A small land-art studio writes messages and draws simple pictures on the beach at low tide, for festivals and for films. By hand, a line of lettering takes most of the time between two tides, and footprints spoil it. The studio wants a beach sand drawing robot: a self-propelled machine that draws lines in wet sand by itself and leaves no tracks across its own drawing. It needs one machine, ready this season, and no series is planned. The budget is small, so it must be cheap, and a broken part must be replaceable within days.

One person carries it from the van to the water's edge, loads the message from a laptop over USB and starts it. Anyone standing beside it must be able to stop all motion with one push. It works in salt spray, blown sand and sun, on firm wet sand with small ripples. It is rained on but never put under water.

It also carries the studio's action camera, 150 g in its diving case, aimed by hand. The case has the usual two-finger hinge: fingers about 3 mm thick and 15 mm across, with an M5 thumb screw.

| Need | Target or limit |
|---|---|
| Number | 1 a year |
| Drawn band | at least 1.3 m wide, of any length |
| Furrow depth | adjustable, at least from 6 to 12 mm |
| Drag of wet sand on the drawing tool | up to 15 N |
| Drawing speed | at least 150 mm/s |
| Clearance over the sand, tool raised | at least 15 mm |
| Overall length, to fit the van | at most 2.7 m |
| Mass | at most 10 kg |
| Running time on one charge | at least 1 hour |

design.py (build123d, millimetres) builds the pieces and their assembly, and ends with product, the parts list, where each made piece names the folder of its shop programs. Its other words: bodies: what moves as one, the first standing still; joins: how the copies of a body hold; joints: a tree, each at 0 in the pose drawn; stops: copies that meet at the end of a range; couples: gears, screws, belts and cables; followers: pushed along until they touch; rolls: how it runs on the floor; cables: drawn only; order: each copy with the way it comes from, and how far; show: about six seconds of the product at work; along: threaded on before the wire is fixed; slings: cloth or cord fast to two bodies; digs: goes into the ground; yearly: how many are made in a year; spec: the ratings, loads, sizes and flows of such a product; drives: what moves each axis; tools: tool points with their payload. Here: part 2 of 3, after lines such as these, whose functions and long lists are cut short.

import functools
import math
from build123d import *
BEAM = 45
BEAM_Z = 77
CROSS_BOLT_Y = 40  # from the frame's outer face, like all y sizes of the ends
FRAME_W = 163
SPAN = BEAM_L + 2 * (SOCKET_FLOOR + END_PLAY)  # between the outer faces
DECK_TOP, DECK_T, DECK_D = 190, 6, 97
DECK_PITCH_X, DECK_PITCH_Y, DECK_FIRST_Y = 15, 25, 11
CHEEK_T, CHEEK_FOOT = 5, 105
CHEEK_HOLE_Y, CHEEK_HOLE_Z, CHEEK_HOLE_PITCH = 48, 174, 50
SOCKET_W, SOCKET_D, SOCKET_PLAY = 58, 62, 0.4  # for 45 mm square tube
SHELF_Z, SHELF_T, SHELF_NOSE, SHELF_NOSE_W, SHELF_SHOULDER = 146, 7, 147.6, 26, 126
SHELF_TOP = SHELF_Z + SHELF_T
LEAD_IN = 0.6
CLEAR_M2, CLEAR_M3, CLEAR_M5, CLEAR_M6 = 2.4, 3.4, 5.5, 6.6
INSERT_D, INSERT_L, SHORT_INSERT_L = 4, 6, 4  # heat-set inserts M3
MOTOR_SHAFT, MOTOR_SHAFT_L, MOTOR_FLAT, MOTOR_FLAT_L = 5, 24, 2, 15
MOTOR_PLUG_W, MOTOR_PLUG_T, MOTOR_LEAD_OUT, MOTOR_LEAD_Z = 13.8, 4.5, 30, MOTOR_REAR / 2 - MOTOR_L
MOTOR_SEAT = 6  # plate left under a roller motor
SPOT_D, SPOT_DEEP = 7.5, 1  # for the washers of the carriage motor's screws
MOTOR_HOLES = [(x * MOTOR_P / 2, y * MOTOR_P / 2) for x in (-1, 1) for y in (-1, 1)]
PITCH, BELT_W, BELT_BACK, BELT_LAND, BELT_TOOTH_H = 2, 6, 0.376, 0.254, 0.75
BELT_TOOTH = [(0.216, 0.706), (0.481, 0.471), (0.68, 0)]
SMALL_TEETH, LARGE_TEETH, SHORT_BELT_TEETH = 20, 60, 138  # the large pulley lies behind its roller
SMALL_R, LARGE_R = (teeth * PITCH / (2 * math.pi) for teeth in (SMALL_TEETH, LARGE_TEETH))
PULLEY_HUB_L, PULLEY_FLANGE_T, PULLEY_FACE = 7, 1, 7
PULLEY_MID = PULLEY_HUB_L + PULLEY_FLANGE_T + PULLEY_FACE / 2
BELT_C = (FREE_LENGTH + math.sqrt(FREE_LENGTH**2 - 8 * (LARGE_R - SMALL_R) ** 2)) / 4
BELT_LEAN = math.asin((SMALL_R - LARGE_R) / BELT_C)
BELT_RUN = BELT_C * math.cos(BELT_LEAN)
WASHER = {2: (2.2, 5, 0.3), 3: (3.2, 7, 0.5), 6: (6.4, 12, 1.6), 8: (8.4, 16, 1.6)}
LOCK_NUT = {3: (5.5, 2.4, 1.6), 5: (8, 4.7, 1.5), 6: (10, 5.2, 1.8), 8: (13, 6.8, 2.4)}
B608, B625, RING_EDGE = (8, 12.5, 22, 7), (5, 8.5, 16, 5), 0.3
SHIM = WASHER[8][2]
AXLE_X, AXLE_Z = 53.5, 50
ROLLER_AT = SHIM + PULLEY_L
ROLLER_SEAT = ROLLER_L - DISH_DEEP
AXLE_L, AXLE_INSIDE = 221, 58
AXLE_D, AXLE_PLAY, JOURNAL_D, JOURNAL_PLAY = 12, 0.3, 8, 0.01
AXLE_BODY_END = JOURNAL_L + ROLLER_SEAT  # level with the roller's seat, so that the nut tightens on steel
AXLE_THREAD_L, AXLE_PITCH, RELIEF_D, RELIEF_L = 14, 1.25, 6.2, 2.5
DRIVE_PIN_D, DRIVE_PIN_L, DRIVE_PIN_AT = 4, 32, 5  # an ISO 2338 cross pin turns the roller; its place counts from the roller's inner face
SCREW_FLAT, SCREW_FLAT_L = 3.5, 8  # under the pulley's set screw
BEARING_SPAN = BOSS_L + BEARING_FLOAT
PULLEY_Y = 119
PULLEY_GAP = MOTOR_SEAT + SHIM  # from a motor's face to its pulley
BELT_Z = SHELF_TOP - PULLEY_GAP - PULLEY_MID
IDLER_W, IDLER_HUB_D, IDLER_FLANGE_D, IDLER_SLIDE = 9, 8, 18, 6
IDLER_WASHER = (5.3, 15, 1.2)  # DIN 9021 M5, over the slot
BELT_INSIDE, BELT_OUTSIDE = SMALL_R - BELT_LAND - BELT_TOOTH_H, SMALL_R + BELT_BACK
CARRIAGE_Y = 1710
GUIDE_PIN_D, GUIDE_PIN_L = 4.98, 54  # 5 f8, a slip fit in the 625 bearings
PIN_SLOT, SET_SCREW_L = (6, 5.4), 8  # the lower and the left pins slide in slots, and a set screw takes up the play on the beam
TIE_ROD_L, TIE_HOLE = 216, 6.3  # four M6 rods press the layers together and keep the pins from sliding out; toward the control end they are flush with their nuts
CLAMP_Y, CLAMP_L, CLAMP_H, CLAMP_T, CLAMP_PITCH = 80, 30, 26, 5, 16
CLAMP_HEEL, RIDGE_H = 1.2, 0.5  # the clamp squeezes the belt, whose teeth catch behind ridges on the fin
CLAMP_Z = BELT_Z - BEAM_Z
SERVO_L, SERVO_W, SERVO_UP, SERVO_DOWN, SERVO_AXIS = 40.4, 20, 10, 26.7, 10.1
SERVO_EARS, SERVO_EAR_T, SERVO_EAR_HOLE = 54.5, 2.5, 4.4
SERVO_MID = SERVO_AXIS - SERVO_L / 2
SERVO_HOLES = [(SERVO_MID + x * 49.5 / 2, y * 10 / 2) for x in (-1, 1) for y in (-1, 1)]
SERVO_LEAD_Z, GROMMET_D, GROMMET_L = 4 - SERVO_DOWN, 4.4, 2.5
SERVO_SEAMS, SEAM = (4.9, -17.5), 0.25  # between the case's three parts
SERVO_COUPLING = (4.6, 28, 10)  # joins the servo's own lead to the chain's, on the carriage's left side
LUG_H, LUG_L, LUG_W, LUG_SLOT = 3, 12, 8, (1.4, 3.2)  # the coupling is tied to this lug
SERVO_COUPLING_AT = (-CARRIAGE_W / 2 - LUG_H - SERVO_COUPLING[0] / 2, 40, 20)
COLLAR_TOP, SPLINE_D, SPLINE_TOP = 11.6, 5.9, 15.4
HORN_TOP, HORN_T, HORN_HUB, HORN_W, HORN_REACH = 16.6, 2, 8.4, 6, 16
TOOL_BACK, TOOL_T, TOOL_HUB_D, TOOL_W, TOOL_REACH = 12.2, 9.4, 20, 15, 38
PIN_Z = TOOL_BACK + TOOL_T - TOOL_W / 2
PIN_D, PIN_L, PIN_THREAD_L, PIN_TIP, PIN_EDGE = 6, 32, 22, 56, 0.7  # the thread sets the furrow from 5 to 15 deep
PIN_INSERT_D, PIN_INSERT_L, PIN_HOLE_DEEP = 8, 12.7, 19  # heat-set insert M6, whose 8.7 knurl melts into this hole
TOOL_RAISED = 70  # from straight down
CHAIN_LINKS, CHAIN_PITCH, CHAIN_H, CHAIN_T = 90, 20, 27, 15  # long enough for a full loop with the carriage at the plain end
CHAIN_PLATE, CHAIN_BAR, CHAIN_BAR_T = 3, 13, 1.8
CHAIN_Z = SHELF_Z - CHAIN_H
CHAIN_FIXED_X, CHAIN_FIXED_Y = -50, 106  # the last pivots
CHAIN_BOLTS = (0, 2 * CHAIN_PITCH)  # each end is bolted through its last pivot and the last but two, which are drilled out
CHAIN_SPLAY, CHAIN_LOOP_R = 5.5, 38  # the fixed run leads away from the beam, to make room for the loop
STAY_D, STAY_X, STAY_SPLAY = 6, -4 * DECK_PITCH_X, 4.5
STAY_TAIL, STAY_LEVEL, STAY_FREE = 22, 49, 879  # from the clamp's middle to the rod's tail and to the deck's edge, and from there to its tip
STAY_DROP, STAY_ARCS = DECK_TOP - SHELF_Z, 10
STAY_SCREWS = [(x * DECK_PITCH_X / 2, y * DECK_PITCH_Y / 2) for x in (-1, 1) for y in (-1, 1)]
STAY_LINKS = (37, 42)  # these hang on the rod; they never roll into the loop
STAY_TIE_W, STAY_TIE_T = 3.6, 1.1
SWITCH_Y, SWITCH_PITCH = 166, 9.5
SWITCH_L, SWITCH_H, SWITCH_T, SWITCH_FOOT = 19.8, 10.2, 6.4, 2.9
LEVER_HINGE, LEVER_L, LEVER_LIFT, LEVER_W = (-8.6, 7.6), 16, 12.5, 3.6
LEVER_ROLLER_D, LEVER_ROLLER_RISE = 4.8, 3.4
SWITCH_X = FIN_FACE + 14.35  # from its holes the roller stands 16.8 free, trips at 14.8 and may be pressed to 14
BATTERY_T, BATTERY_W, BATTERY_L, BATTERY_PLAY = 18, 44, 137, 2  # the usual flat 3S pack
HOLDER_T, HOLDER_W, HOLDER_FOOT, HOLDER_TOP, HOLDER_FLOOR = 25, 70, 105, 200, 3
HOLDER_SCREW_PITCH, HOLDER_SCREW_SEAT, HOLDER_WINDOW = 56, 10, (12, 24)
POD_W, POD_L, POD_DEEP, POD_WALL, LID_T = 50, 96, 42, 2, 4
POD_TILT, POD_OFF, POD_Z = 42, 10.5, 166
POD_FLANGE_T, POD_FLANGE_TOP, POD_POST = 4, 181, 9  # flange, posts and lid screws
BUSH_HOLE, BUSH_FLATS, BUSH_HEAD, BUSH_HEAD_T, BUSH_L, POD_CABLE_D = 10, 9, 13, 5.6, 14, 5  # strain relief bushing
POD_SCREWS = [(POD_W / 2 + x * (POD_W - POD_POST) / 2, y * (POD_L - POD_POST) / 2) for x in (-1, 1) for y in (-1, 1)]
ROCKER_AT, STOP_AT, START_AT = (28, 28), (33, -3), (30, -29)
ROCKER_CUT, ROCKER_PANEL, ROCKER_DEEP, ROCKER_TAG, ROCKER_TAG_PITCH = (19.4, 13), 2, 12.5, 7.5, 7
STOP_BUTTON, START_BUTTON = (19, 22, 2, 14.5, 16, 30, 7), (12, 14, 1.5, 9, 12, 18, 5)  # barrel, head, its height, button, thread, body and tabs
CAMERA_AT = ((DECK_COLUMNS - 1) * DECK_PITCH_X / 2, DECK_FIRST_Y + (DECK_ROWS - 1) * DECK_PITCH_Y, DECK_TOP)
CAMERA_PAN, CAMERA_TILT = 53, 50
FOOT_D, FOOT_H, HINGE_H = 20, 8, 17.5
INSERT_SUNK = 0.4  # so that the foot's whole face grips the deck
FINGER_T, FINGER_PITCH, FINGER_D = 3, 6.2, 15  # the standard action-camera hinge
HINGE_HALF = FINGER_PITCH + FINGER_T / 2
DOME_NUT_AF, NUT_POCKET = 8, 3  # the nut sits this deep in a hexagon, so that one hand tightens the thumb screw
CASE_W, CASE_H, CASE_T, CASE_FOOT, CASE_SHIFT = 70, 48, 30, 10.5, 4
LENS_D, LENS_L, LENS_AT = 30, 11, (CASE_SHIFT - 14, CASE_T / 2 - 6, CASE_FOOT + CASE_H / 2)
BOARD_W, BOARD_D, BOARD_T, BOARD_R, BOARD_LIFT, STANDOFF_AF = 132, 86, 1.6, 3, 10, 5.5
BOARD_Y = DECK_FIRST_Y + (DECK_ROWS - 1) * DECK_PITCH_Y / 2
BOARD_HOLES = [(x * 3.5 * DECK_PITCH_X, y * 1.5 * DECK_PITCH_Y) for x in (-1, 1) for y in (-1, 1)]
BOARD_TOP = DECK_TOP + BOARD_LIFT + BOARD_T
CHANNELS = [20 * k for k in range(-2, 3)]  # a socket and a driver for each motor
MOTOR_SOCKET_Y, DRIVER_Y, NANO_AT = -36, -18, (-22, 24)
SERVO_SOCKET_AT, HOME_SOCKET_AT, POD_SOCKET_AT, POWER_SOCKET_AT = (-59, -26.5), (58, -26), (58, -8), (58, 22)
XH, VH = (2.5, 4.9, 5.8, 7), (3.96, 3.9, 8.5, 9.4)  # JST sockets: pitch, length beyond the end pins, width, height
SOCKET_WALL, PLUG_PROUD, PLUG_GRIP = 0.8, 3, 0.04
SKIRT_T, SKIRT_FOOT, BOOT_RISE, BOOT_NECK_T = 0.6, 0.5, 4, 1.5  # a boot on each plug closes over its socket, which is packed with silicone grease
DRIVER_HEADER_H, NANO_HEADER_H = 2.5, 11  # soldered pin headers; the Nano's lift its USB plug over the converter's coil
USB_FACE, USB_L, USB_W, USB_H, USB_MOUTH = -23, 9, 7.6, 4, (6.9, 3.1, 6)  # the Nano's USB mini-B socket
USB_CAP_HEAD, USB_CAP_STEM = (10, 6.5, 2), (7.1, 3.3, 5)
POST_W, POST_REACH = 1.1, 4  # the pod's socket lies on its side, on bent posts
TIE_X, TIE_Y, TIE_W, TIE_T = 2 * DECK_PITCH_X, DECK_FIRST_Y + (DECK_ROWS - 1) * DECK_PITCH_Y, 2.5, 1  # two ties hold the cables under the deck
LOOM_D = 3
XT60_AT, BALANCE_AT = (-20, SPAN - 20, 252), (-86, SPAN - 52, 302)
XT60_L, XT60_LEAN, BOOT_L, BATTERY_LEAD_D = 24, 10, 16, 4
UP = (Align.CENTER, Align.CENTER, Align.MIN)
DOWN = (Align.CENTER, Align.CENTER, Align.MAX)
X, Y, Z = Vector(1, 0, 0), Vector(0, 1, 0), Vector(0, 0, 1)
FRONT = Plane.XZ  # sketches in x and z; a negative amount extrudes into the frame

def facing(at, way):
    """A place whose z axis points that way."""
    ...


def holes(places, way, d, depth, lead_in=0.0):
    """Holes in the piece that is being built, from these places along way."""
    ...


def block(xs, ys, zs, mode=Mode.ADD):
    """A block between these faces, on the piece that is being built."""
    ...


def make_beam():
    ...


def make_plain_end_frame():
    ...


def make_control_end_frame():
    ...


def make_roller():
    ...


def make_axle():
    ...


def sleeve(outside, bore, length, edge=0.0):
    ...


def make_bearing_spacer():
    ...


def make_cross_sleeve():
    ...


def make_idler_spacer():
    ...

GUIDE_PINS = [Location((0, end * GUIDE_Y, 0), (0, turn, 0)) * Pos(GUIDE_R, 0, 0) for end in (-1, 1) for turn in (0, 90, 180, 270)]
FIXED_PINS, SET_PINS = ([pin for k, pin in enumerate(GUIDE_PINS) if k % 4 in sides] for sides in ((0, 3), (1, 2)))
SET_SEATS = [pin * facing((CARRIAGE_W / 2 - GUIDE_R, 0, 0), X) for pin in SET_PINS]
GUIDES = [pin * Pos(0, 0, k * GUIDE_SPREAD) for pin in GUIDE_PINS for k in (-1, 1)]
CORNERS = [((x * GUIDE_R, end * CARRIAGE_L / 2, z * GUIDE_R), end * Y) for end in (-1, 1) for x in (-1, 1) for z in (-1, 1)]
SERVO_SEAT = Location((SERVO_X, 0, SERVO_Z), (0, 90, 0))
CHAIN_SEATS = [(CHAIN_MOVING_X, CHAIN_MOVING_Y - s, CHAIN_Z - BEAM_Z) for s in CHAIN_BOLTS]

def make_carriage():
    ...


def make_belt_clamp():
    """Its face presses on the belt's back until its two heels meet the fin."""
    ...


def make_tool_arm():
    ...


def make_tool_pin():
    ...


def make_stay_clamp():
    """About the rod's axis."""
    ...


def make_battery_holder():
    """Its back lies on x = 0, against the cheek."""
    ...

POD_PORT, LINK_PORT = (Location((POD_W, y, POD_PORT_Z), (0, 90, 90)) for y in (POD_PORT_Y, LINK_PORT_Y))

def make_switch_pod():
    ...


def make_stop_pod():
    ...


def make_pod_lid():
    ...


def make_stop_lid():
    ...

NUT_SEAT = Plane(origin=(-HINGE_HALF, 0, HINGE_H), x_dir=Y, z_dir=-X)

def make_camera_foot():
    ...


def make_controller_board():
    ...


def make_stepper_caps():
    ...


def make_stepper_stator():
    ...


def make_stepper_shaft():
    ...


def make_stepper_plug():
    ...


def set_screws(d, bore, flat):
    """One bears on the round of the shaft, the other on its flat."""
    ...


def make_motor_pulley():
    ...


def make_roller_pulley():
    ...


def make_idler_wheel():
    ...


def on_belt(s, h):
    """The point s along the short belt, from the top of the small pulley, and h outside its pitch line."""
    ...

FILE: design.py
def make_roller_belt():
    tooth = [(-u, depth) for u, depth in BELT_TOOTH[::-1]] + BELT_TOOTH
    small, large = on_belt(0, BELT_BACK), on_belt(BELT_RUN, BELT_BACK)
    with BuildPart() as belt:
        with BuildSketch():
            with BuildLine():
                Line(small, large)
                ThreePointArc(large, (BELT_C + LARGE_R + BELT_BACK, 0), (large[0], -large[1]))
                Line((large[0], -large[1]), (small[0], -small[1]))
                ThreePointArc((small[0], -small[1]), (-SMALL_R - BELT_BACK, 0), small)
            make_face()
            Polygon(*[on_belt((k + 0.5) * PITCH + u, -BELT_LAND - depth) for k in range(SHORT_BELT_TEETH) for u, depth in tooth][::-1], align=None, mode=Mode.SUBTRACT)
        extrude(amount=BELT_W / 2, both=True)
    return belt.part


def make_carriage_belt():
    """Drawn as a closed band without its 1,800 teeth; it is an open belt, whose two ends lie under the clamps."""
    centres = SPAN - 2 * PULLEY_Y
    with BuildPart() as belt:
        with BuildSketch():
            SlotCenterToCenter(centres, 2 * BELT_OUTSIDE, rotation=90)
            Rectangle(2 * BELT_INSIDE, centres, mode=Mode.SUBTRACT)
            with Locations((0, -centres / 2), (0, centres / 2)):
                Circle(SMALL_R - BELT_LAND, mode=Mode.SUBTRACT)
        extrude(amount=BELT_W / 2, both=True)
    return belt.part


def inner_ring(size):
    return sleeve(size[1], size[0], size[3])


def outer_ring(size):
    bore, inner, outside, width = size
    with BuildPart() as ring:
        add(sleeve(outside, inner + 0.1, width, RING_EDGE))
        for z, way in ((0, Z), (width, -Z)):  # the seals lie below the faces
            holes([(0, 0, z)], way, outside - 0.2 * (outside - bore), 0.3)
    return ring.part


def shank(d, length, tip=0.12):
    with BuildPart() as bolt:
        Cylinder(d / 2, length, align=DOWN)
        chamfer(bolt.edges().sort_by(Axis.Z)[0], tip * d)
    return bolt.part


def hexagon(across, height):
    with BuildPart() as head:
        Cylinder(across * 0.58, height, align=UP)
        chamfer(head.edges().filter_by(GeomType.CIRCLE), min(across * 0.075, height / 4))
        with BuildSketch():
            RegularPolygon(across / 2, 6, major_radius=False)
        extrude(amount=height, mode=Mode.INTERSECT)
    return head.part


def cap_screw(d, length):
    head, key = {2: (3.8, 1.5), 3: (5.5, 2.5)}[d]
    with BuildPart() as screw:
        Cylinder(head / 2, d, align=UP)
        chamfer(screw.edges().sort_by(Axis.Z)[-1], d / 10)
        with BuildSketch(Plane.XY.offset(d)):
            RegularPolygon(key / 2, 6, major_radius=False)
        extrude(amount=-0.55 * d, mode=Mode.SUBTRACT)
        add(shank(d, length))
    return screw.part


def make_idler_bolt():
    with BuildPart() as bolt:
        add(hexagon(8, 3.5))
        add(shank(5, 35, 0.1))
    return bolt.part


def make_cross_bolt():
    head, height, key = 10.5, 3.3, 4
    with BuildPart() as bolt:
        with BuildSketch(Plane.XZ):
            with BuildLine():
                Polyline((0.2 * head, height), (0, height), (0, 0), (head / 2, 0), (head / 2, 0.15 * height))
                ThreePointArc((head / 2, 0.15 * height), (0.45 * head, 0.4 * height), (0.2 * head, height))
            make_face()
        revolve(axis=Axis.Z)
        with BuildSketch(Plane.XY.offset(height)):
            RegularPolygon(key / 2, 6, major_radius=False)
        extrude(amount=-0.6 * height, mode=Mode.SUBTRACT)
        add(shank(6, 70, 0.1))
    return bolt.part


def make_guide_set_screw():
    with BuildPart() as screw:
        add(shank(3, SET_SCREW_L))
        with BuildSketch():
            RegularPolygon(0.75, 6, major_radius=False)
        extrude(amount=-3.1, mode=Mode.SUBTRACT)
    return screw.part


def make_board_standoff():
    with BuildPart() as standoff:
        Cylinder(0.59 * STANDOFF_AF, BOARD_LIFT, align=UP)
        chamfer(standoff.edges().filter_by(GeomType.CIRCLE), 0.08 * STANDOFF_AF)
        with BuildSketch():
            RegularPolygon(STANDOFF_AF / 2, 6, major_radius=False, rotation=30)
        extrude(amount=BOARD_LIFT, mode=Mode.INTERSECT)
        holes([(0, 0, 0)], Z, 3, BOARD_LIFT)
    return standoff.part


def tapping_screw(d, length):
    head, height, point = 1.9 * d, 0.83 * d, 0.8 * d
    with BuildPart() as screw:
        with BuildSketch(Plane.XZ):
            Polygon((0, -length), (0.1 * d, -length), (d / 2, point - length), (d / 2, 0), (head / 2, 0), (head / 2, 0.57 * height), (head / 3, height), (0, height), align=None)
        revolve(axis=Axis.Z)
        with Locations((0, 0, height)):
            Box(d, d / 5, height / 2, align=DOWN, mode=Mode.SUBTRACT)
            Box(d / 5, d, height / 2, align=DOWN, mode=Mode.SUBTRACT)
    return screw.part


def nut(d, across, height, collar=0):
    with BuildPart() as body:
        add(hexagon(across, height))
        if collar:
            with Locations((0, 0, height)):
                Cone(0.47 * across, 0.4 * across, collar, align=UP)
        holes([(0, 0, 0)], Z, d, height + collar)
    return body.part


def washer(bore, outside, thick):
    return sleeve(outside, bore, thick)


def make_dome_nut():
    with BuildPart() as dome:
        add(hexagon(DOME_NUT_AF, 4))
        Cylinder(3.8, 6.2, align=UP)
        with Locations((0, 0, 6.2)):
            Sphere(3.8)
        holes([(0, 0, 0)], Z, 5, 6)
    return dome.part


def heat_insert(d, outside, length):
    with BuildPart() as insert:
        Cylinder(outside / 2, length, align=DOWN)
        holes([(0, 0, 0)], -Z, d, length)
    return insert.part


def dowel(d, length):
    with BuildPart() as pin:
        Cylinder(d / 2, length, align=UP)
        chamfer(pin.edges().filter_by(GeomType.CIRCLE), d / 10)
    return pin.part


def make_servo_case():
    with BuildPart() as case:
        block((SERVO_AXIS - SERVO_L, SERVO_AXIS), (-SERVO_W / 2, SERVO_W / 2), (-SERVO_DOWN, SERVO_UP))
        fillet(case.edges().filter_by(Axis.Z), 1)
        with BuildSketch(*[Plane((SERVO_MID, 0, z)) for z in SERVO_SEAMS]):
            Rectangle(SERVO_L + 1, SERVO_W + 1)
            RectangleRounded(SERVO_L - 2 * SEAM, SERVO_W - 2 * SEAM, 1 - SEAM, mode=Mode.SUBTRACT)
        extrude(amount=SEAM, both=True, mode=Mode.SUBTRACT)
        with Locations(facing((SERVO_AXIS, 0, SERVO_LEAD_Z), X)):
            Cone(GROMMET_D / 2, LOOM_D / 2 + 0.1, GROMMET_L, align=UP)
        with BuildSketch():
            with Locations((SERVO_MID, 0)):
                RectangleRounded(SERVO_EARS, SERVO_W, 1.6)
            with Locations(*SERVO_HOLES):
                Circle(SERVO_EAR_HOLE / 2, mode=Mode.SUBTRACT)
        extrude(amount=SERVO_EAR_T)
        with BuildSketch(Plane.XY.offset(SERVO_UP)):
            Circle(6.5)
            with Locations((-8, 0)):
                Circle(5)
        extrude(amount=COLLAR_TOP - SERVO_UP)
        holes([(0, 0, COLLAR_TOP)], -Z, SPLINE_D + 0.4, 2)
    return case.part


def make_servo_output():
    with BuildPart() as output:
        with Locations((0, 0, SPLINE_TOP)):
            Cylinder(SPLINE_D / 2, SPLINE_TOP - COLLAR_TOP + 2, align=DOWN)
            with PolarLocations(SPLINE_D / 2, 25):
                Box(0.6, 0.3, 3.4, align=DOWN, mode=Mode.SUBTRACT)
        holes([(0, 0, SPLINE_TOP)], -Z, 3, 4.8)
    return output.part


def make_servo_horn():
    with BuildPart() as horn:
        with BuildSketch(Plane.XY.offset(HORN_TOP)):
            with Locations((HORN_REACH / 2, 0)):
                SlotOverall(HORN_REACH, HORN_W)
        extrude(amount=-HORN_T)
        with Locations((0, 0, HORN_TOP)):
            Cylinder(HORN_HUB / 2, HORN_TOP - COLLAR_TOP - 0.5, align=DOWN)
        holes([(0, 0, SPLINE_TOP)], -Z, SPLINE_D + 0.06, SPLINE_TOP)
        holes([(0, 0, HORN_TOP)], -Z, 3.2, HORN_TOP)
    return horn.part


def make_servo_coupling():
    """The servo's plug in the socket on the chain's lead, along y."""
    thick, length, width = SERVO_COUPLING
    with BuildPart() as coupling:
        Box(thick - 1.9, length, width - 2)
        block((-thick / 2, thick / 2), (-length / 4, length / 2 - 3), (-width / 2, width / 2))  # shroud
    return coupling.part


# The chain's fixed end and the stay's root; their x axes lead toward the loop.
CHAIN_ROOT = Location((CHAIN_FIXED_X, SPAN - CHAIN_FIXED_Y, CHAIN_Z), (0, 0, -90 - CHAIN_SPLAY))
STAY_SEAT = Pos(STAY_X, SPAN - BOARD_Y, DECK_TOP + STAY_D / 2)
STAY = STAY_SEAT * Rot(0, 0, -90 - STAY_SPLAY)
STAY_TIES = [CHAIN_ROOT * Pos((link + 0.5) * CHAIN_PITCH, 0, 0) for link in STAY_LINKS]


def chain_pivots():
    """The chain's pivots with the carriage near the control end: straight from the fixed end, round the loop, and in a flat arc to the carriage.
    As the carriage runs out, the fixed run curves back toward the beam beyond the stay."""
    moving = [Vector(x, CARRIAGE_Y + y, CHAIN_Z) for x, y, _ in CHAIN_SEATS]
    run = (CHAIN_LINKS * CHAIN_PITCH - math.pi * CHAIN_LOOP_R + CHAIN_ROOT.position.Y - moving[0].Y) / 2
    at = lambda along, across: (CHAIN_ROOT * Pos(along, across, 0)).position
    straight = Edge.make_line(at(0, 0), at(run, 0))
    loop = Edge.make_three_point_arc(at(run, 0), at(run + CHAIN_LOOP_R, CHAIN_LOOP_R), at(run, 2 * CHAIN_LOOP_R))
    way = Wire([straight, loop, Edge.make_tangent_arc(loop @ 1, loop % 1, moving[1])])
    pivots = [*(way @ (k / (CHAIN_LINKS - 2)) for k in range(CHAIN_LINKS - 1)), (moving[0] + moving[1]) / 2, moving[0]]
    return [Vector(pivot.X, pivot.Y) for pivot in pivots]


def make_cable_chain():
    pivots = chain_pivots()
    links = [Location((a + b) / 2, (0, 0, math.degrees(math.atan2(b.Y - a.Y, b.X - a.X)))) for a, b in zip(pivots, pivots[1:])]
    with BuildPart() as chain:
        with BuildSketch(Plane.XY, Plane.XY.offset(CHAIN_H - CHAIN_PLATE)):  # side plates
            with Locations(*links):
                Rectangle(CHAIN_BAR + 2, CHAIN_T)
            with Locations(*pivots):
                Circle(CHAIN_T / 2 - 1)
                Circle(CLEAR_M3 / 2, mode=Mode.SUBTRACT)
        extrude(amount=CHAIN_PLATE)
        with BuildSketch(Plane.XY.offset(CHAIN_PLATE)):  # cross bars
            with Locations(*links):
                with GridLocations(0, CHAIN_T - CHAIN_BAR_T - 0.4, 1, 2):
                    Rectangle(CHAIN_BAR, CHAIN_BAR_T)
        extrude(amount=CHAIN_H - 2 * CHAIN_PLATE)
    return chain.part


def stay_sag(along):
    """How far the rod hangs below its root: beyond the deck's edge it is a cantilever with a load at its tip."""
    t = (along - STAY_LEVEL) / STAY_FREE
    return STAY_DROP * t * t * (3 - t) / 2


def make_stay_rod():
    """Along x from the clamp's middle."""
    with BuildPart() as rod:
        with BuildLine(Plane.XZ):
            last = Line((-STAY_TAIL, 0), (STAY_LEVEL, 0))
            for along in (STAY_LEVEL + k * STAY_FREE / STAY_ARCS for k in range(1, STAY_ARCS + 1)):
                last = TangentArc(last @ 1, (along, -stay_sag(along)), tangent=last % 1)
        with BuildSketch(Plane.YZ.offset(-STAY_TAIL)):
            Circle(STAY_D / 2)
        sweep()
    return rod.part


def stay_tie(place):
    """Closed round the rod and the link at this place."""
    along, across, _ = (STAY.inverse() * place).position
    top = CHAIN_H + STAY_DROP - stay_sag(along) + STAY_D + 0.15
    half, crown = CHAIN_T / 2, STAY_D / 2
    with BuildPart() as tie:
        with BuildSketch(Plane.YZ):
            inside = Polygon((-half, 0), (half, 0), (half, CHAIN_H), (crown - across, top), (-crown - across, top), (-half, CHAIN_H), align=None)
            offset(amount=STAY_TIE_T)
            add(inside, mode=Mode.SUBTRACT)
        extrude(amount=STAY_TIE_W / 2, both=True)
        with Locations((0, -across, top)):  # head
            Box(STAY_TIE_W + 2.4, 5, 5, align=UP)
    return tie.part


def make_home_switch_case():
    top = SWITCH_H - SWITCH_FOOT
    with BuildPart() as case:
        block((-SWITCH_L / 2, SWITCH_L / 2), (-SWITCH_FOOT, top), (0, SWITCH_T))
        chamfer(case.edges().filter_by(Axis.Z), 0.4)
        holes([(k * SWITCH_PITCH / 2, 0, 0) for k in (-1, 1)], Z, 2.35, SWITCH_T)
        with Locations((*LEVER_HINGE, SWITCH_T / 2)):
            Cylinder(0.65, LEVER_W + 0.2, mode=Mode.SUBTRACT)
        with Locations((-2.5, top - 1.4, SWITCH_T / 2)):  # the plunger's guide
            Box(2.9, 2.8, 2.1, mode=Mode.SUBTRACT)
        with Locations(*[(x, -SWITCH_FOOT - 3.2, SWITCH_T / 2) for x in (-8, 0.8, 8)]):  # solder tags
            Box(0.5, 6.4, 3.2)
    return case.part


def make_home_switch_lever():
    with BuildPart() as lever:
        with Locations(Location((*LEVER_HINGE, SWITCH_T / 2), (0, 0, LEVER_LIFT))):
            Cylinder(0.6, LEVER_W)
            Box(LEVER_L, 0.3, LEVER_W, align=(Align.MIN, Align.CENTER, Align.CENTER))
            with Locations((LEVER_L, 0, 0)):  # the roller's fork
                Box(2, LEVER_ROLLER_RISE + 0.8, LEVER_W, align=(Align.CENTER, Align.MIN, Align.CENTER))
            with Locations((LEVER_L, LEVER_ROLLER_RISE, 0)):
                Cylinder(LEVER_ROLLER_D / 2, LEVER_W - 0.6)
        with Locations(facing((-2.5, SWITCH_H - SWITCH_FOOT - 1, SWITCH_T / 2), Y)):  # plunger
            Cylinder(1, 2.55, align=UP)
    return lever.part


def make_battery():
    with BuildPart() as battery:
        Box(BATTERY_T, BATTERY_W, BATTERY_L, align=UP)
        fillet(battery.edges(), 3)
    return battery.part


def make_battery_plug():
    """An XT60 pair, plugged together, along x."""
    with BuildPart() as plug:
        with BuildSketch(Plane.YZ) as section:
            Rectangle(16, 8)
            chamfer(section.vertices().group_by(Axis.X)[0], 2.5)
        extrude(amount=XT60_L / 2, both=True)
        with Locations((-3, 0, -4), (-3, 0, 4)):  # the grip
            Box(8, 8, 1, mode=Mode.SUBTRACT)
    return plug.part


def make_plug_boot():
    """Heat-shrink over the XT60's solder cups, along x from the plug's back."""
    with BuildPart() as boot:
        for x, size in ((0, (14, 7.5, 3)), (BOOT_L / 2, (12, 7, 3)), (BOOT_L, (6, 6, 2.8))):
            with BuildSketch(Plane.YZ.offset(x)):
                RectangleRounded(*size)
        loft(ruled=True)
        holes([(0, 0, 0)], X, BATTERY_LEAD_D, BOOT_L)
    return boot.part


def make_balance_plug():
    with BuildPart() as plug:
        Box(4.5, 12, 7.5, align=UP)
        holes([(0, k * XH[0], 7.5) for k in (-1.5, -0.5, 0.5, 1.5)], -Z, 1.2, 4)
    return plug.part


def make_main_switch():
    length, width = ROCKER_CUT[0] - 0.5, ROCKER_CUT[1] - 0.3
    with BuildPart() as switch:
        Box(21, 15, 2, align=UP)
        fillet(switch.edges().filter_by(Axis.Z), 1)
        Box(length, width, ROCKER_DEEP, align=DOWN)
        with BuildSketch(Plane.XZ):  # snap wedges
            Polygon((length / 2, -ROCKER_PANEL), (length / 2 + 0.75, -ROCKER_PANEL - 0.1), (length / 2, -8), align=None)
            mirror(about=Plane.YZ)
        extrude(amount=3, both=True)
        with BuildSketch(Plane.XZ):  # rocker
            Polygon((-8, 2), (8, 2), (7.5, 5), (0, 2.6), (-8, 2.4), align=None)
        extrude(amount=5.5, both=True)
        with Locations((0, 0, -ROCKER_DEEP), (ROCKER_TAG_PITCH, 0, -ROCKER_DEEP)):
            Box(0.8, 4.8, ROCKER_TAG, align=DOWN)
    return switch.part


def push_button(size):
    barrel, head, head_h, button, thread, body, tabs = size
    with BuildPart() as switch:
        Cylinder(head / 2, head_h, align=UP)
        chamfer(switch.edges().sort_by(Axis.Z)[-1], 0.8)
        Cylinder(button / 2, head_h + 0.3, align=UP)
        Cylinder(barrel / 2, thread, align=DOWN)
        Cylinder(barrel / 2 - 1, body, align=DOWN)
        with Locations((-barrel / 4, 0, -body), (barrel / 4, 0, -body)):
            Box(0.5, 2.8, tabs, align=DOWN)
    return switch.part


def make_cord_bush():
    """Two hinged halves, closed round the cable and snapped into the wall."""
    tail, neck = BUSH_L - BUSH_HEAD_T, POD_WALL + 0.1
    with BuildPart() as bush:
        Cylinder(BUSH_HOLE / 2 - 0.1, neck, align=DOWN)
        with Locations((0, 0, -tail)):
            Cone(BUSH_HOLE / 2 - 0.9, BUSH_HOLE / 2 + 0.5, tail - neck, align=UP)
        Box(2 * BUSH_HOLE, BUSH_FLATS - 0.2, 2 * BUSH_L, mode=Mode.INTERSECT)
        with BuildSketch():
            Circle(BUSH_HEAD / 2)
            Rectangle(BUSH_HEAD, BUSH_FLATS + 2.4, mode=Mode.INTERSECT)
        extrude(amount=BUSH_HEAD_T)
        fillet(bush.faces().sort_by(Axis.Z)[-1].edges(), 0.8)
        holes([(0, 0, -tail)], Z, POD_CABLE_D, BUSH_L)
        holes([(0, 0.5, -tail), (0, -0.5, -0.35 * tail), (0, 0.5, 0.4 * BUSH_HEAD_T)], Z, POD_CABLE_D, 0.4 * tail)  # the ridges between these grip the cable
        block((-BUSH_HOLE, BUSH_HOLE), (-0.15, 0.15), (-tail, 0), Mode.SUBTRACT)
        block((-BUSH_HEAD, 0), (-0.15, 0.15), (0, BUSH_HEAD_T), Mode.SUBTRACT)
    return bush.part


def make_loom_tie():
    """Closed through two holes of the deck, round the cables under it; about the middle of the deck's underside."""
    inside, high = DECK_PITCH_X - CLEAR_M3 + TIE_T, DECK_T + LOOM_D
    with BuildPart() as tie:
        with BuildSketch(FRONT):
            with Locations((0, (DECK_T - LOOM_D) / 2)):
                RectangleRounded(inside + 2 * TIE_T, high + 2 * TIE_T, TIE_T)
                Rectangle(inside, high, mode=Mode.SUBTRACT)
        extrude(amount=TIE_W / 2, both=True)
        with Locations((inside / 2, 0, -LOOM_D)):
            Box(5, 4.7, 3.6, align=DOWN)
    return tie.part


def make_coupling_tie():
    """Closed through the lug's slot, round the servo's coupling; about the coupling's middle."""
    bridge = LUG_H - LUG_SLOT[0]
    inside, high = SERVO_COUPLING[0] + bridge, SERVO_COUPLING[2]
    with BuildPart() as tie:
        with BuildSketch(FRONT):
            with Locations((bridge / 2, 0)):
                RectangleRounded(inside + 2 * TIE_T, high + 2 * TIE_T, TIE_T)
                Rectangle(inside, high, mode=Mode.SUBTRACT)
        extrude(amount=TIE_W / 2, both=True)
        with Locations((0, 0, -high / 2)):
            Box(5, 4.7, 3.6, align=DOWN)
    return tie.part


def make_camera():
    """An action camera in its diving case, about the hinge; it looks along y."""
    middle = CASE_FOOT + CASE_H / 2
    with BuildPart() as camera:
        with Locations((CASE_SHIFT, -2, middle)):
            Box(CASE_W - 3, CASE_T - 2, CASE_H - 2)
        fillet(camera.edges(), 4)
        with BuildSketch(FRONT.offset(CASE_T / 2 - 6)):  # the door's rim
            with Locations((CASE_SHIFT, middle)):
                RectangleRounded(CASE_W, CASE_H, 7)
        extrude(amount=6)
        with BuildSketch(FRONT.offset(CASE_T / 2)):  # the door's panel
            with Locations((CASE_SHIFT, middle)):
                RectangleRounded(CASE_W - 14, CASE_H - 12, 3)
        extrude(amount=2.5)
        block((CASE_SHIFT - 27, CASE_SHIFT + 27), (-CASE_T / 2 - 1, 2), (middle + CASE_H / 2 - 2, middle + CASE_H / 2 + 3))  # latch
        with Locations(facing((CASE_SHIFT - CASE_W / 2 + 2, 2, middle), -X), facing((CASE_SHIFT + 16, CASE_T / 2 - 4, middle), Y)):  # buttons
            Cylinder(4.5, 4, align=UP)
        holes([LENS_AT], Y, LENS_D, LENS_L)
        holes([LENS_AT], Y, LENS_D + 2, 1)  # holds the port by its flange
        with BuildSketch(*[Plane.YZ.offset(k * FINGER_PITCH / 2) for k in (-1, 1)]):
            Rectangle(FINGER_D, CASE_FOOT + 2, align=(Align.CENTER, Align.MIN))
            Circle(FINGER_D / 2)
            Circle(CLEAR_M5 / 2, mode=Mode.SUBTRACT)
        extrude(amount=(FINGER_PITCH - FINGER_T) / 2, both=True)
    return camera.part


def make_camera_lens():
    with BuildPart() as lens:
        Cylinder(LENS_D / 2, LENS_L, align=UP)
        chamfer(lens.edges().sort_by(Axis.Z)[-1], 1)
        Cylinder(LENS_D / 2 + 1, 1, align=UP)
        holes([(0, 0, LENS_L)], -Z, 22, 1)
    return lens.part


def make_thumb_screw():
    with BuildPart() as screw:
        with BuildSketch(Plane.XY.offset(18)):
            Circle(5.5)
            with PolarLocations(5, 3):
                SlotOverall(10, 5)
        extrude(amount=12)
        Cylinder(4.75, 18, align=UP)
        add(shank(5, 2 * HINGE_HALF + 5))
    return screw.part


def socket_size(series, ways):
    pitch, ends, width, height = series
    return (ways - 1) * pitch + ends, width, height


def socket(series, ways):
    length, width, height = socket_size(series, ways)
    with BuildPart() as shell:
        Box(length, width, height, align=UP)
        block((SOCKET_WALL - length / 2, length / 2 - SOCKET_WALL), (SOCKET_WALL - width / 2, width / 2 - SOCKET_WALL), (2, height), Mode.SUBTRACT)
        block((-0.6, 0.6), (-width / 2, 0), (3, height), Mode.SUBTRACT)  # keyway
    return shell.part


def make_pod_socket():
    with BuildPart() as shell:
        add(socket(VH, 5))
        for x in (k * VH[0] for k in range(-2, 3)):
            across = (x - POST_W / 2, x + POST_W / 2)
            block(across, (-POST_W / 2, POST_W / 2), (-POST_REACH, 0))
            block(across, (-POST_W / 2, VH[2] / 2 + 3), (-POST_REACH - POST_W / 2, POST_W / 2 - POST_REACH))
    return shell.part


def plug(series, ways):
    length, width, height = socket_size(series, ways)
    with BuildPart() as body:
        with Locations((0, 0, 2)):
            Box(length - 2 * SOCKET_WALL + PLUG_GRIP, width - 2 * SOCKET_WALL + PLUG_GRIP, height + PLUG_PROUD - 2, align=UP)
        block((-0.5, 0.5), (-width / 2, 0), (3.2, height))  # key
        block((-length / 2, length / 2), (SOCKET_WALL - width / 2, width / 2 - SOCKET_WALL), (height + PLUG_PROUD - 1, height + PLUG_PROUD))  # grip
    return body.part


def socket_boot(series, ways, lead_d):
    """Heat-shrink, sealed with hot melt to the plug's back and its lead; its skirt slides over the socket, and comes off with the plug."""
    length, width, height = socket_size(series, ways)
    back, neck = height + PLUG_PROUD, lead_d + 2 * BOOT_NECK_T
    skirt = (length + 2 * SKIRT_T, width + 2 * SKIRT_T, SKIRT_T)
    with BuildPart() as boot:
        for z, size in ((SKIRT_FOOT, skirt), (back + SKIRT_T, skirt), (back + BOOT_RISE, (neck, neck, 0.45 * neck))):
            with BuildSketch(Plane.XY.offset(z)):
                RectangleRounded(*size)
        loft(ruled=True)
        Box(length, width, back, align=UP, mode=Mode.SUBTRACT)
        holes([(0, 0, back)], Z, lead_d, BOOT_RISE)
    return boot.part


def make_pod_boot():
    with BuildPart() as boot:
        add(socket_boot(VH, 5, POD_CABLE_D))
        edge = BOARD_W / 2 - POD_SOCKET_AT[0] - POST_REACH
        block((-BOARD_D / 2, BOARD_D / 2), (VH[2] / 2 - SKIRT_FOOT, VH[2]), (0, edge + SKIRT_FOOT), Mode.SUBTRACT)  # trimmed where the socket lies on the board
    return boot.part


def module(width, length, rows, pins, header_h):
    """A small board on two pin headers, rows apart and along y."""
    with BuildPart() as card:
        with GridLocations(rows, 0, 2, 1):
            Box(2.5, pins * 2.54, header_h, align=UP)
        block((-width / 2, width / 2), (-length / 2, length / 2), (header_h, header_h + BOARD_T))
    return card.part


def make_stepper_driver():
    top = DRIVER_HEADER_H + BOARD_T
    with BuildPart() as driver:
        add(module(15.2, 20.3, 12.7, 8, DRIVER_HEADER_H))
        block((-4.5, 4.5), (-3, 6), (top, top + 2.5))  # chip and the foot of its heat sink
        with Locations(*[(x, 1.5, top + 2.5) for x in (-4, -2, 0, 2, 4)]):
            Box(1, 9, 4, align=UP)
        with Locations((2, -7, top)):  # current trimmer
            Cylinder(1.6, 1.5, align=UP)
    return driver.part


USB_SEAT = Location((0, USB_FACE, NANO_HEADER_H + BOARD_T + USB_H / 2), (90, 0, 0))

def make_arduino_nano():
    top = NANO_HEADER_H + BOARD_T
    with BuildPart() as nano:
        add(module(17.8, 43.2, 15.24, 15, NANO_HEADER_H))
        with Locations(USB_SEAT):
            Box(USB_W, USB_H, USB_L, align=DOWN)
            Box(*USB_MOUTH, align=DOWN, mode=Mode.SUBTRACT)
        with Locations(Location((0, -2, top), (0, 0, 45))):
            Box(7, 7, 1, align=UP)
    return nano.part


def make_usb_cap():
    with BuildPart() as cap:
        Box(*USB_CAP_HEAD, align=UP)
        fillet(cap.edges().filter_by(Axis.Z), 1.5)
        Box(*USB_CAP_STEM, align=DOWN)
        chamfer(cap.faces().sort_by(Axis.Z)[0].edges(), LEAD_IN)
    return cap.part


# ---------------------------------------------------------------- where things stand

ENDS = PLAIN, CONTROL = Location(), Location((0, SPAN, 0), (0, 0, 180))
# A wheel's z axis points out of the frame's outer face, its y axis up.
WHEELS = [end * Location((side * AXLE_X, 0, AXLE_Z), (90, 0, 0)) for end in ENDS for side in (-1, 1)]
MOTORS = [wheel * Pos(0, BELT_C, -MOTOR_SEAT) for wheel in WHEELS] + [Location((0, SPAN - PULLEY_Y, SHELF_TOP), (180, 0, -90))]
# The pulleys stand with their grooves on the short belt's teeth.
SMALL_PHASE = math.degrees(PITCH / 2 / SMALL_R - BELT_LEAN) % (360 / SMALL_TEETH)
LARGE_PHASE = math.degrees(-BELT_LEAN - ((PITCH / 2 - BELT_RUN) % PITCH) / LARGE_R) % (360 / LARGE_TEETH)
AXLES = [wheel * Rot(0, 0, LARGE_PHASE) for wheel in WHEELS]
SHAFTS = [motor * Rot(0, 0, SMALL_PHASE) for motor in MOTORS]
AXLE_BEARINGS = [axle * Pos(0, 0, -deep) for axle in AXLES for deep in (B608[3], BEARING_SPAN)]
AXLE_ENDS = [place for axle in AXLES for place in (axle * Location((0, 0, -BEARING_SPAN), (180, 0, 0)), axle * Pos(0, 0, ROLLER_AT + ROLLER_SEAT))]
MOTOR_SEATS = [motor * Pos(x, y, MOTOR_SEAT) for motor in MOTORS[:4] for x, y in MOTOR_HOLES]
SPOT_SEATS = [MOTORS[4] * Pos(x, y, SHELF_T - SPOT_DEEP) for x, y in MOTOR_HOLES]
CROSS_SEATS = [end * facing((side * SOCKET_W / 2, CROSS_BOLT_Y, BEAM_Z), side * X) for end in ENDS for side in (1, -1)]
IDLER = Pos(0, PULLEY_Y, BELT_Z)
CARRIAGE = Pos(0, CARRIAGE_Y, BEAM_Z)
SERVO = CARRIAGE * SERVO_SEAT
TOOL = SERVO * Rot(0, 0, -TOOL_RAISED)
PIN_SEAT = TOOL * Location((TOOL_REACH, 0, PIN_Z), (0, 90, 0))
CLAMPS = [CARRIAGE * Location((-BELT_INSIDE, y, CLAMP_Z), (0, -90, 0)) for y in (-CLAMP_Y, CLAMP_Y)]
CHAIN_FIXED = [CHAIN_ROOT * Pos(s, 0, 0) for s in CHAIN_BOLTS]
CHAIN_MOVING = [CARRIAGE * Pos(at) for at in CHAIN_SEATS]
HOME = Location((SWITCH_X, SPAN - SWITCH_Y, SHELF_Z - SWITCH_T), (0, 0, 90))
HOME_SEATS = [HOME * Pos(k * SWITCH_PITCH / 2, 0, 0) for k in (-1, 1)]
CHEEKS = [(side, Pos(side * FRAME_W / 2, SPAN - CHEEK_HOLE_Y + k * pitch / 2, CHEEK_HOLE_Z)) for side, pitch in ((-1, HOLDER_SCREW_PITCH), (1, CHEEK_HOLE_PITCH)) for k in (-1, 1)]
CHEEKS += [(side, CONTROL * at) for side, at in CHEEKS[2:]]  # half a turn brings the pod's screws to the plain end
HOLDER = Pos(-FRAME_W / 2, SPAN - CHEEK_HOLE_Y, 0)
POD = Location((FRAME_W / 2 + POD_OFF, SPAN - CHEEK_HOLE_Y, POD_Z), (0, POD_TILT, 0))
STOP_POD = CONTROL * POD  # on the plain end
FOOT = Location(CAMERA_AT, (0, 0, CAMERA_PAN))
HINGE = FOOT * Pos(0, 0, HINGE_H)
CAMERA = HINGE * Rot(-CAMERA_TILT, 0, 0)
BOARD = Pos(0, SPAN - BOARD_Y, BOARD_TOP)
NANO = BOARD * Location((*NANO_AT, 0), (0, 0, -90))
MOTOR_SOCKETS = [BOARD * Pos(x, MOTOR_SOCKET_Y) for x in CHANNELS]
SERVO_SOCKET, HOME_SOCKET, POWER_SOCKET = (BOARD * Location((*at, 0), (0, 0, 90)) for at in (SERVO_SOCKET_AT, HOME_SOCKET_AT, POWER_SOCKET_AT))
XT60 = Location(XT60_AT, (0, XT60_LEAN, 0))
POD_SOCKET = BOARD * Pos(POD_SOCKET_AT) * Plane((POST_REACH, 0, VH[2] / 2), x_dir=-Y, z_dir=X).location
FLIP = Rot(180, 0, 0)

if __name__ == "__main__":
    roller, axle, spacer, clamp = make_roller(), make_axle(), make_bearing_spacer(), make_belt_clamp()
    caps, stator, shaft, stepper_plug = make_stepper_caps(), make_stepper_stator(), make_stepper_shaft(), make_stepper_plug()
    motor_pulley, motor_set_screws = make_motor_pulley(), set_screws(3, MOTOR_SHAFT, MOTOR_FLAT)
    roller_pulley, roller_set_screws, roller_belt = make_roller_pulley(), set_screws(4, JOURNAL_D, SCREW_FLAT), make_roller_belt()
    axle_inner, axle_outer, guide_inner, guide_outer, guide_pin = inner_ring(B608), outer_ring(B608), inner_ring(B625), outer_ring(B625), dowel(GUIDE_PIN_D, GUIDE_PIN_L)
    washer_2, washer_3, washer_6, washer_8 = (washer(*WASHER[d]) for d in (2, 3, 6, 8))
    jam_nut, nut_3, nut_5, nut_6, nut_8 = nut(3, 5.5, 2.4), *(nut(d, *LOCK_NUT[d]) for d in (3, 5, 6, 8))
    screw_6, screw_10, screw_12, screw_14, screw_20, screw_35, screw_40 = (cap_screw(3, length) for length in (6, 10, 12, 14, 20, 35, 40))
    cross_bolt, cross_sleeve, tie_rod, tie_nut = make_cross_bolt(), make_cross_sleeve(), shank(6, TIE_ROD_L, 0.1), nut(6, *LOCK_NUT[6][:2])
    insert, short_insert, set_screw = heat_insert(3, INSERT_D, INSERT_L), heat_insert(3, INSERT_D, SHORT_INSERT_L), make_guide_set_screw()
    tapping, switch_screw, switch_nut, drive_pin = tapping_screw(2.9, 13), cap_screw(2, 16), nut(2, 4, 1.6), dowel(DRIVE_PIN_D, DRIVE_PIN_L)
    standoff, driver, loom_tie = make_board_standoff(), make_stepper_driver(), make_loom_tie()
    motor_socket, motor_plug, motor_boot = socket(XH, 4), plug(XH, 4), socket_boot(XH, 4, LOOM_D)
    stop_button, stop_nut, cord_bush = push_button(STOP_BUTTON), nut(STOP_BUTTON[0], STOP_BUTTON[1], 3), make_cord_bush()
    assembly = Compound(children=[
        Pos(0, SPAN / 2, BEAM_Z) * make_beam(),  # Beam-1
        PLAIN * make_plain_end_frame(),  # Plain end frame-1
        CONTROL * make_control_end_frame(),  # Control end frame-1
        *[end * facing((-BEAM / 2, CROSS_BOLT_Y, BEAM_Z), X) * cross_sleeve for end in ENDS],  # Cross sleeve
        *[seat * washer_6 for seat in CROSS_SEATS],  # Cross washer
        *[seat * Pos(0, 0, WASHER[6][2]) * cross_bolt for seat in CROSS_SEATS[::2]],  # Cross bolt
        *[seat * Pos(0, 0, WASHER[6][2]) * nut_6 for seat in CROSS_SEATS[1::2]],  # Cross nut
        *[place * Location((0, 0, ROLLER_AT), (0, 0, 90)) * roller for place in AXLES],  # Roller
        *[place * Pos(0, 0, -AXLE_INSIDE) * axle for place in AXLES],  # Axle
        *[place * facing((0, -DRIVE_PIN_L / 2, ROLLER_AT + DRIVE_PIN_AT), Y) * drive_pin for place in AXLES],  # Drive pin
        *[place * Pos(0, 0, SHIM) * roller_pulley for place in AXLES],  # Roller pulley
        *[place * Pos(0, 0, SHIM) * roller_set_screws for place in AXLES],  # Roller pulley set screws
        *[place * washer_8 for place in AXLES],  # Pulley washer
        *[place * axle_inner for place in AXLE_BEARINGS],  # Axle bearing inner ring
        *[place * axle_outer for place in AXLE_BEARINGS],  # Axle bearing outer ring
        *[place * Pos(0, 0, B608[3] - BEARING_SPAN) * spacer for place in AXLES],  # Bearing spacer
        *[place * washer_8 for place in AXLE_ENDS],  # Axle washer
        *[place * Pos(0, 0, SHIM) * nut_8 for place in AXLE_ENDS],  # Axle nut
        *[place * Location((0, BELT_C, SHIM + PULLEY_MID), (0, 0, -90)) * roller_belt for place in WHEELS],  # Roller belt
        *[place * caps for place in MOTORS],  # Stepper caps
        *[place * stator for place in MOTORS],  # Stepper stator
        *[place * stepper_plug for place in MOTORS],  # Stepper plug
        *[place * shaft for place in SHAFTS],  # Stepper shaft
        *[place * Pos(0, 0, PULLEY_GAP) * motor_pulley for place in SHAFTS],  # Motor pulley
        *[place * Pos(0, 0, PULLEY_GAP) * motor_set_screws for place in SHAFTS],  # Motor pulley set screws
        *[seat * washer_3 for seat in MOTOR_SEATS + SPOT_SEATS],  # Motor washer
        *[seat * Pos(0, 0, WASHER[3][2]) * screw_10 for seat in MOTOR_SEATS + SPOT_SEATS],  # Motor screw
        Pos(0, SPAN / 2, BELT_Z) * make_carriage_belt(),  # Carriage belt-1
        IDLER * make_idler_wheel(),  # Idler wheel-1
        IDLER * Pos(0, 0, -IDLER_W / 2) * sleeve(IDLER_HUB_D, 5, IDLER_W),  # Idler hub-1
        Pos(0, PULLEY_Y, SHELF_Z) * FLIP * make_idler_spacer(),  # Idler spacer-1
        Pos(0, PULLEY_Y, SHELF_TOP) * washer(*IDLER_WASHER),  # Idler washer-1
        Pos(0, PULLEY_Y, SHELF_TOP + IDLER_WASHER[2]) * make_idler_bolt(),  # Idler bolt-1
        IDLER * FLIP * Pos(0, 0, IDLER_W / 2) * nut_5,  # Idler nut-1
        CARRIAGE * make_carriage(),  # Carriage-1
        *[CARRIAGE * place * Pos(0, 0, -B625[3] / 2) * guide_inner for place in GUIDES],  # Guide bearing inner ring
        *[CARRIAGE * place * Pos(0, 0, -B625[3] / 2) * guide_outer for place in GUIDES],  # Guide bearing outer ring
        *[CARRIAGE * place * Pos(0, 0, -GUIDE_PIN_L / 2) * guide_pin for place in GUIDE_PINS],  # Guide pin
        *[CARRIAGE * seat * short_insert for seat in SET_SEATS],  # Guide insert
        *[CARRIAGE * pin * facing((GUIDE_PIN_D / 2 + SET_SCREW_L, 0, 0), X) * set_screw for pin in SET_PINS],  # Guide set screw
        *[CARRIAGE * seat * jam_nut for seat in SET_SEATS],  # Guide jam nut
        *[CARRIAGE * facing(at, out) * Pos(0, 0, WASHER[6][2] + LOCK_NUT[6][1]) * tie_rod for at, out in CORNERS[4:]],  # Tie rod
        *[CARRIAGE * facing(at, out) * washer_6 for at, out in CORNERS],  # Tie washer
        *[CARRIAGE * facing(at, out) * Pos(0, 0, WASHER[6][2]) * tie_nut for at, out in CORNERS],  # Tie nut
        *[place * clamp for place in CLAMPS],  # Belt clamp
        *[place * Pos(k * CLAMP_PITCH / 2, 0, CLAMP_T + CLAMP_HEEL) * tapping for place in CLAMPS for k in (-1, 1)],  # Clamp screw
        SERVO * make_servo_case(),  # Servo case-1
        *[SERVO * Pos(x, y, SERVO_EAR_T) * washer_3 for x, y in SERVO_HOLES],  # Servo washer
        *[SERVO * Pos(x, y, SERVO_EAR_T + WASHER[3][2]) * tapping for x, y in SERVO_HOLES],  # Servo screw
        CARRIAGE * Pos(SERVO_COUPLING_AT) * make_servo_coupling(),  # Servo coupling-1
        CARRIAGE * Pos(SERVO_COUPLING_AT) * make_coupling_tie(),  # Coupling tie-1
        TOOL * make_servo_output(),  # Servo output-1
        TOOL * make_servo_horn(),  # Servo horn-1
        TOOL * make_tool_arm(),  # Tool arm-1
        TOOL * Pos(0, 0, TOOL_BACK + TOOL_T) * screw_10,  # Horn screw-1
        PIN_SEAT * Pos(0, 0, PIN_TIP - PIN_L - TOOL_REACH) * make_tool_pin(),  # Tool pin-1
        PIN_SEAT * heat_insert(PIN_D, PIN_INSERT_D, PIN_INSERT_L),  # Pin insert-1
        PIN_SEAT * nut(6, 10, 3),  # Pin nut-1
        Pos(0, 0, CHAIN_Z) * make_cable_chain(),  # Cable chain-1
        *[place * insert for place in CHAIN_MOVING],  # Insert
        *[place * Pos(0, 0, CHAIN_H) * washer_3 for place in CHAIN_MOVING],  # Chain washer
        *[place * Pos(0, 0, CHAIN_H + WASHER[3][2]) * screw_35 for place in CHAIN_MOVING],  # Chain screw
        *[place * Pos(0, 0, CHAIN_H + SHELF_T) * screw_40 for place in CHAIN_FIXED],  # Chain bolt
        *[place * FLIP * nut_3 for place in CHAIN_FIXED],  # Chain nut
        STAY * make_stay_rod(),  # Stay rod-1
        STAY_SEAT * make_stay_clamp(),  # Stay clamp-1
        *[STAY_SEAT * Pos(x, y, -STAY_D / 2 - DECK_T) * FLIP * tapping for x, y in STAY_SCREWS],  # Stay screw
        STAY_TIES[0] * stay_tie(STAY_TIES[0]),  # Stay tie-1
        STAY_TIES[1] * stay_tie(STAY_TIES[1]),  # Stay tip tie-1
        HOME * make_home_switch_case(),  # Home switch case-1
        HOME * make_home_switch_lever(),  # Home switch lever-1
        *[seat * Pos(0, 0, SWITCH_T + SHELF_T) * washer_2 for seat in HOME_SEATS],  # Switch washer
        *[seat * Pos(0, 0, SWITCH_T + SHELF_T + WASHER[2][2]) * switch_screw for seat in HOME_SEATS],  # Switch screw
        *[seat * FLIP * switch_nut for seat in HOME_SEATS],  # Switch nut
        HOLDER * make_battery_holder(),  # Battery holder-1
        HOLDER * Pos(-HOLDER_T / 2, 0, HOLDER_FOOT + HOLDER_FLOOR) * make_battery(),  # Battery-1
        XT60 * make_battery_plug(),  # Battery plug-1
        XT60 * Pos(XT60_L / 2, 0, 0) * make_plug_boot(),  # Plug boot-1
        Pos(BALANCE_AT) * make_balance_plug(),  # Balance plug-1
        *[at * facing(-X * HOLDER_SCREW_SEAT, -X) * screw_20 for side, at in CHEEKS[:2]],  # Holder screw
        *[at * facing(X * POD_FLANGE_T, X) * screw_14 for side, at in CHEEKS[2:]],  # Pod screw
        *[at * facing(-side * X * CHEEK_T, -side * X) * nut_3 for side, at in CHEEKS],  # Cheek nut
        POD * make_switch_pod(),  # Switch pod-1
        POD * make_pod_lid(),  # Pod lid-1
        STOP_POD * make_stop_pod(),  # Stop pod-1
        STOP_POD * make_stop_lid(),  # Stop lid-1
        *[pod * Pos(at) * tapping for pod in (POD, STOP_POD) for at in POD_SCREWS],  # Lid screw
        POD * Pos(ROCKER_AT) * make_main_switch(),  # Main switch-1
        *[pod * Pos(STOP_AT) * stop_button for pod in (POD, STOP_POD)],  # Stop button
        *[pod * Pos(*STOP_AT, -LID_T) * FLIP * stop_nut for pod in (POD, STOP_POD)],  # Stop button nut
        POD * Pos(START_AT) * push_button(START_BUTTON),  # Start button-1
        POD * Pos(*START_AT, -LID_T) * FLIP * nut(START_BUTTON[0], START_BUTTON[1], 3),  # Start button nut-1
        *[place * cord_bush for place in (POD * POD_PORT, POD * LINK_PORT, STOP_POD * LINK_PORT)],  # Cord bush
        BOARD * Pos(0, 0, -BOARD_T) * make_controller_board(),  # Controller board-1
        *[BOARD * Pos(x, y, DECK_TOP - BOARD_TOP) * standoff for x, y in BOARD_HOLES],  # Board standoff
        *[BOARD * Pos(at) * screw_6 for at in BOARD_HOLES],  # Board screw
        *[BOARD * Pos(x, y, DECK_TOP - DECK_T - BOARD_TOP) * FLIP * screw_10 for x, y in BOARD_HOLES],  # Standoff screw
        *[CONTROL * Pos(side * TIE_X, TIE_Y, DECK_TOP - DECK_T) * loom_tie for side in (-1, 1)],  # Loom tie
        *[BOARD * Pos(x, DRIVER_Y) * driver for x in CHANNELS],  # Stepper driver
        NANO * make_arduino_nano(),  # Arduino Nano-1
        NANO * USB_SEAT * make_usb_cap(),  # USB cap-1
        *[place * motor_socket for place in MOTOR_SOCKETS],  # Motor socket
        *[place * motor_plug for place in MOTOR_SOCKETS],  # Motor plug
        *[place * motor_boot for place in MOTOR_SOCKETS],  # Motor boot
        HOME_SOCKET * socket(XH, 3),  # Signal socket-1
        HOME_SOCKET * plug(XH, 3),  # Signal plug-1
        HOME_SOCKET * socket_boot(XH, 3, LOOM_D),  # Signal boot-1
        SERVO_SOCKET * socket(VH, 3),  # Servo socket-1
        SERVO_SOCKET * plug(VH, 3),  # Servo plug-1
        SERVO_SOCKET * socket_boot(VH, 3, LOOM_D),  # Servo boot-1
        POD_SOCKET * make_pod_socket(),  # Pod socket-1
        POD_SOCKET * plug(VH, 5),  # Pod plug-1
        POD_SOCKET * make_pod_boot(),  # Pod boot-1
        POWER_SOCKET * socket(VH, 2),  # Power socket-1
        POWER_SOCKET * plug(VH, 2),  # Power plug-1
        POWER_SOCKET * socket_boot(VH, 2, BATTERY_LEAD_D),  # Power boot-1
        FOOT * make_camera_foot(),  # Camera foot-1
        FOOT * Pos(0, 0, INSERT_SUNK) * FLIP * insert,  # Insert-3
        FOOT * Pos(0, 0, -DECK_T) * FLIP * screw_12,  # Foot screw-1
        CAMERA * make_camera(),  # Camera-1
        CAMERA * facing(LENS_AT, Y) * make_camera_lens(),  # Camera lens-1
        HINGE * facing(X * HINGE_HALF, X) * make_thumb_screw(),  # Thumb screw-1
        FOOT * NUT_SEAT.location * make_dome_nut(),  # Dome nut-1
    ])


# ---------------------------------------------------------------- the product


def point(place, at=(0, 0, 0)):
    return [round(v, 4) for v in (place * Pos(at)).position]


def way(place, along=Z):
    return [round(v, 6) for v in (place * Pos(along)).position - place.position]


def copies(name, *numbers):
    return [f"{name}-{n}" for n in numbers]


def put(names, coming, travel):
    return {"put": [names] if isinstance(names, str) else names, "from": list(coming), "travel": travel}


def made(folder, material="PETG", finish="#d3121a plastic", **more):
    return {"folder": folder, "material": material, "finish": finish, **more}


def bought(name, material, finish, grams, **more):
    return {"bought": name, "material": material, "finish": finish, "grams": grams, **more}


def standard(name):
    return {"bought": name, "finish": "stainless steel"}


def thread(male, d, pitch, start, end):
    return {"male": male, "d": d, "pitch": pitch, "from": list(start), "to": list(end)}


def cable(d, corners, body="frame", finish="black rubber"):
    """A cable along straight runs, with a bend of a little over three diameters' radius at each corner."""
    corners = [Vector(c) for c in corners]
    ways = [(b - a).normalized() for a, b in zip(corners, corners[1:])]
    through = [(corners[0], ways[0])]
    for corner, before, after in zip(corners[1:], ways, ways[1:]):
        reach = 3.5 * d * math.tan(math.radians(before.get_angle(after)) / 2)
        through += [(corner - before * reach, before), (corner + after * reach, after)]
    through.append((corners[-1], ways[-1]))
    return {"d": d, "finish": finish, "through": [[body, [round(v, 2) for v in at], [round(v, 3) for v in heading]] for at, heading in through]}


def into(place, series, rise):
    """The last two corners of a cable that comes down through the boot into the plug at this place."""
    top = series[3] + PLUG_PROUD
    return [point(place, (0, 0, top + BOOT_RISE + rise)), point(place, (0, 0, top))]


def lead(motor, out):
    """The first two corners of a motor's cable."""
    return [point(MOTORS[motor], (0, -MOTOR_LEAD_OUT - k * out, MOTOR_LEAD_Z)) for k in (0, 1)]


STEPPER = "17HS4401 stepper, NEMA 17 flange, 40 long, D shaft 5, 0.42 N m, 1.7 A, with plug-in lead"
SMALL_PULLEY, LARGE_PULLEY = "timing pulley GT2, 20 teeth, 6 mm belt, bore 5", "timing pulley GT2, 60 teeth, 6 mm belt, bore 8"
IDLER_UNIT = "idler pulley GT2, 20 teeth, with sealed ball bearings, bore 5"
SERVO_UNIT = "splash-proof digital hobby servo, standard size, 65 g, steel gears, 270 deg, 3.2 N m, 7.4 V 4 A, with aluminium single-arm horn"
HOME_UNIT = "sealed roller-lever microswitch 20 x 10 x 6.4, 5 A, solder tags"
XT60_UNIT = "XT60 plug and socket, 30 A, with heat-shrink boot"
SMALL_TIE, STAY_TIE = "zip tie 2.5 x 100, UV-stabilised nylon", "zip tie 3.6 x 150, UV-stabilised nylon"
STOP_UNIT, START_UNIT = "sealed steel push button for a 19 mm hole, latching, normally closed, 5 A", "sealed steel push button for a 12 mm hole, momentary, 2 A"
CAMERA_UNIT = "action camera with its own cell, in a diving case"
HUB_Z = PULLEY_HUB_L / 2
pieces = {
    "Beam": made("beam", "aluminium 6063-T6", "aluminium"),
    "Cross sleeve": made("cross_sleeve", "aluminium 6063-T6", "aluminium"),
    "Plain end frame": made("plain_end_frame"),
    "Control end frame": made("control_end_frame"),
    "Roller": made("roller"),
    "Axle": made("axle", "stainless steel 303", "stainless steel", threads=[thread(True, JOURNAL_D, AXLE_PITCH, (0, 0, 0), (0, 0, AXLE_THREAD_L)), thread(True, JOURNAL_D, AXLE_PITCH, (0, 0, AXLE_L), (0, 0, AXLE_BODY_END + RELIEF_L))]),
    "Bearing spacer": made("bearing_spacer", "aluminium 6061-T6", "aluminium"),
    "Idler spacer": made("idler_spacer", "aluminium 6061-T6", "aluminium"),
    "Carriage": made("carriage"),
    "Belt clamp": made("belt_clamp"),
    "Tool arm": made("tool_arm"),
    "Tool pin": made("tool_pin", "stainless steel 303", "stainless steel", threads=[thread(True, 6, 1, (0, 0, 0), (0, 0, PIN_THREAD_L))]),
    "Stay clamp": made("stay_clamp", finish="black plastic"),
    "Battery holder": made("battery_holder"),
    "Switch pod": made("switch_pod"),
    "Pod lid": made("pod_lid"),
    "Stop pod": made("stop_pod"),
    "Stop lid": made("stop_lid"),
    "Camera foot": made("camera_foot", finish="black plastic"),
    "Controller board": made("controller_board", "FR4", "black plastic"),
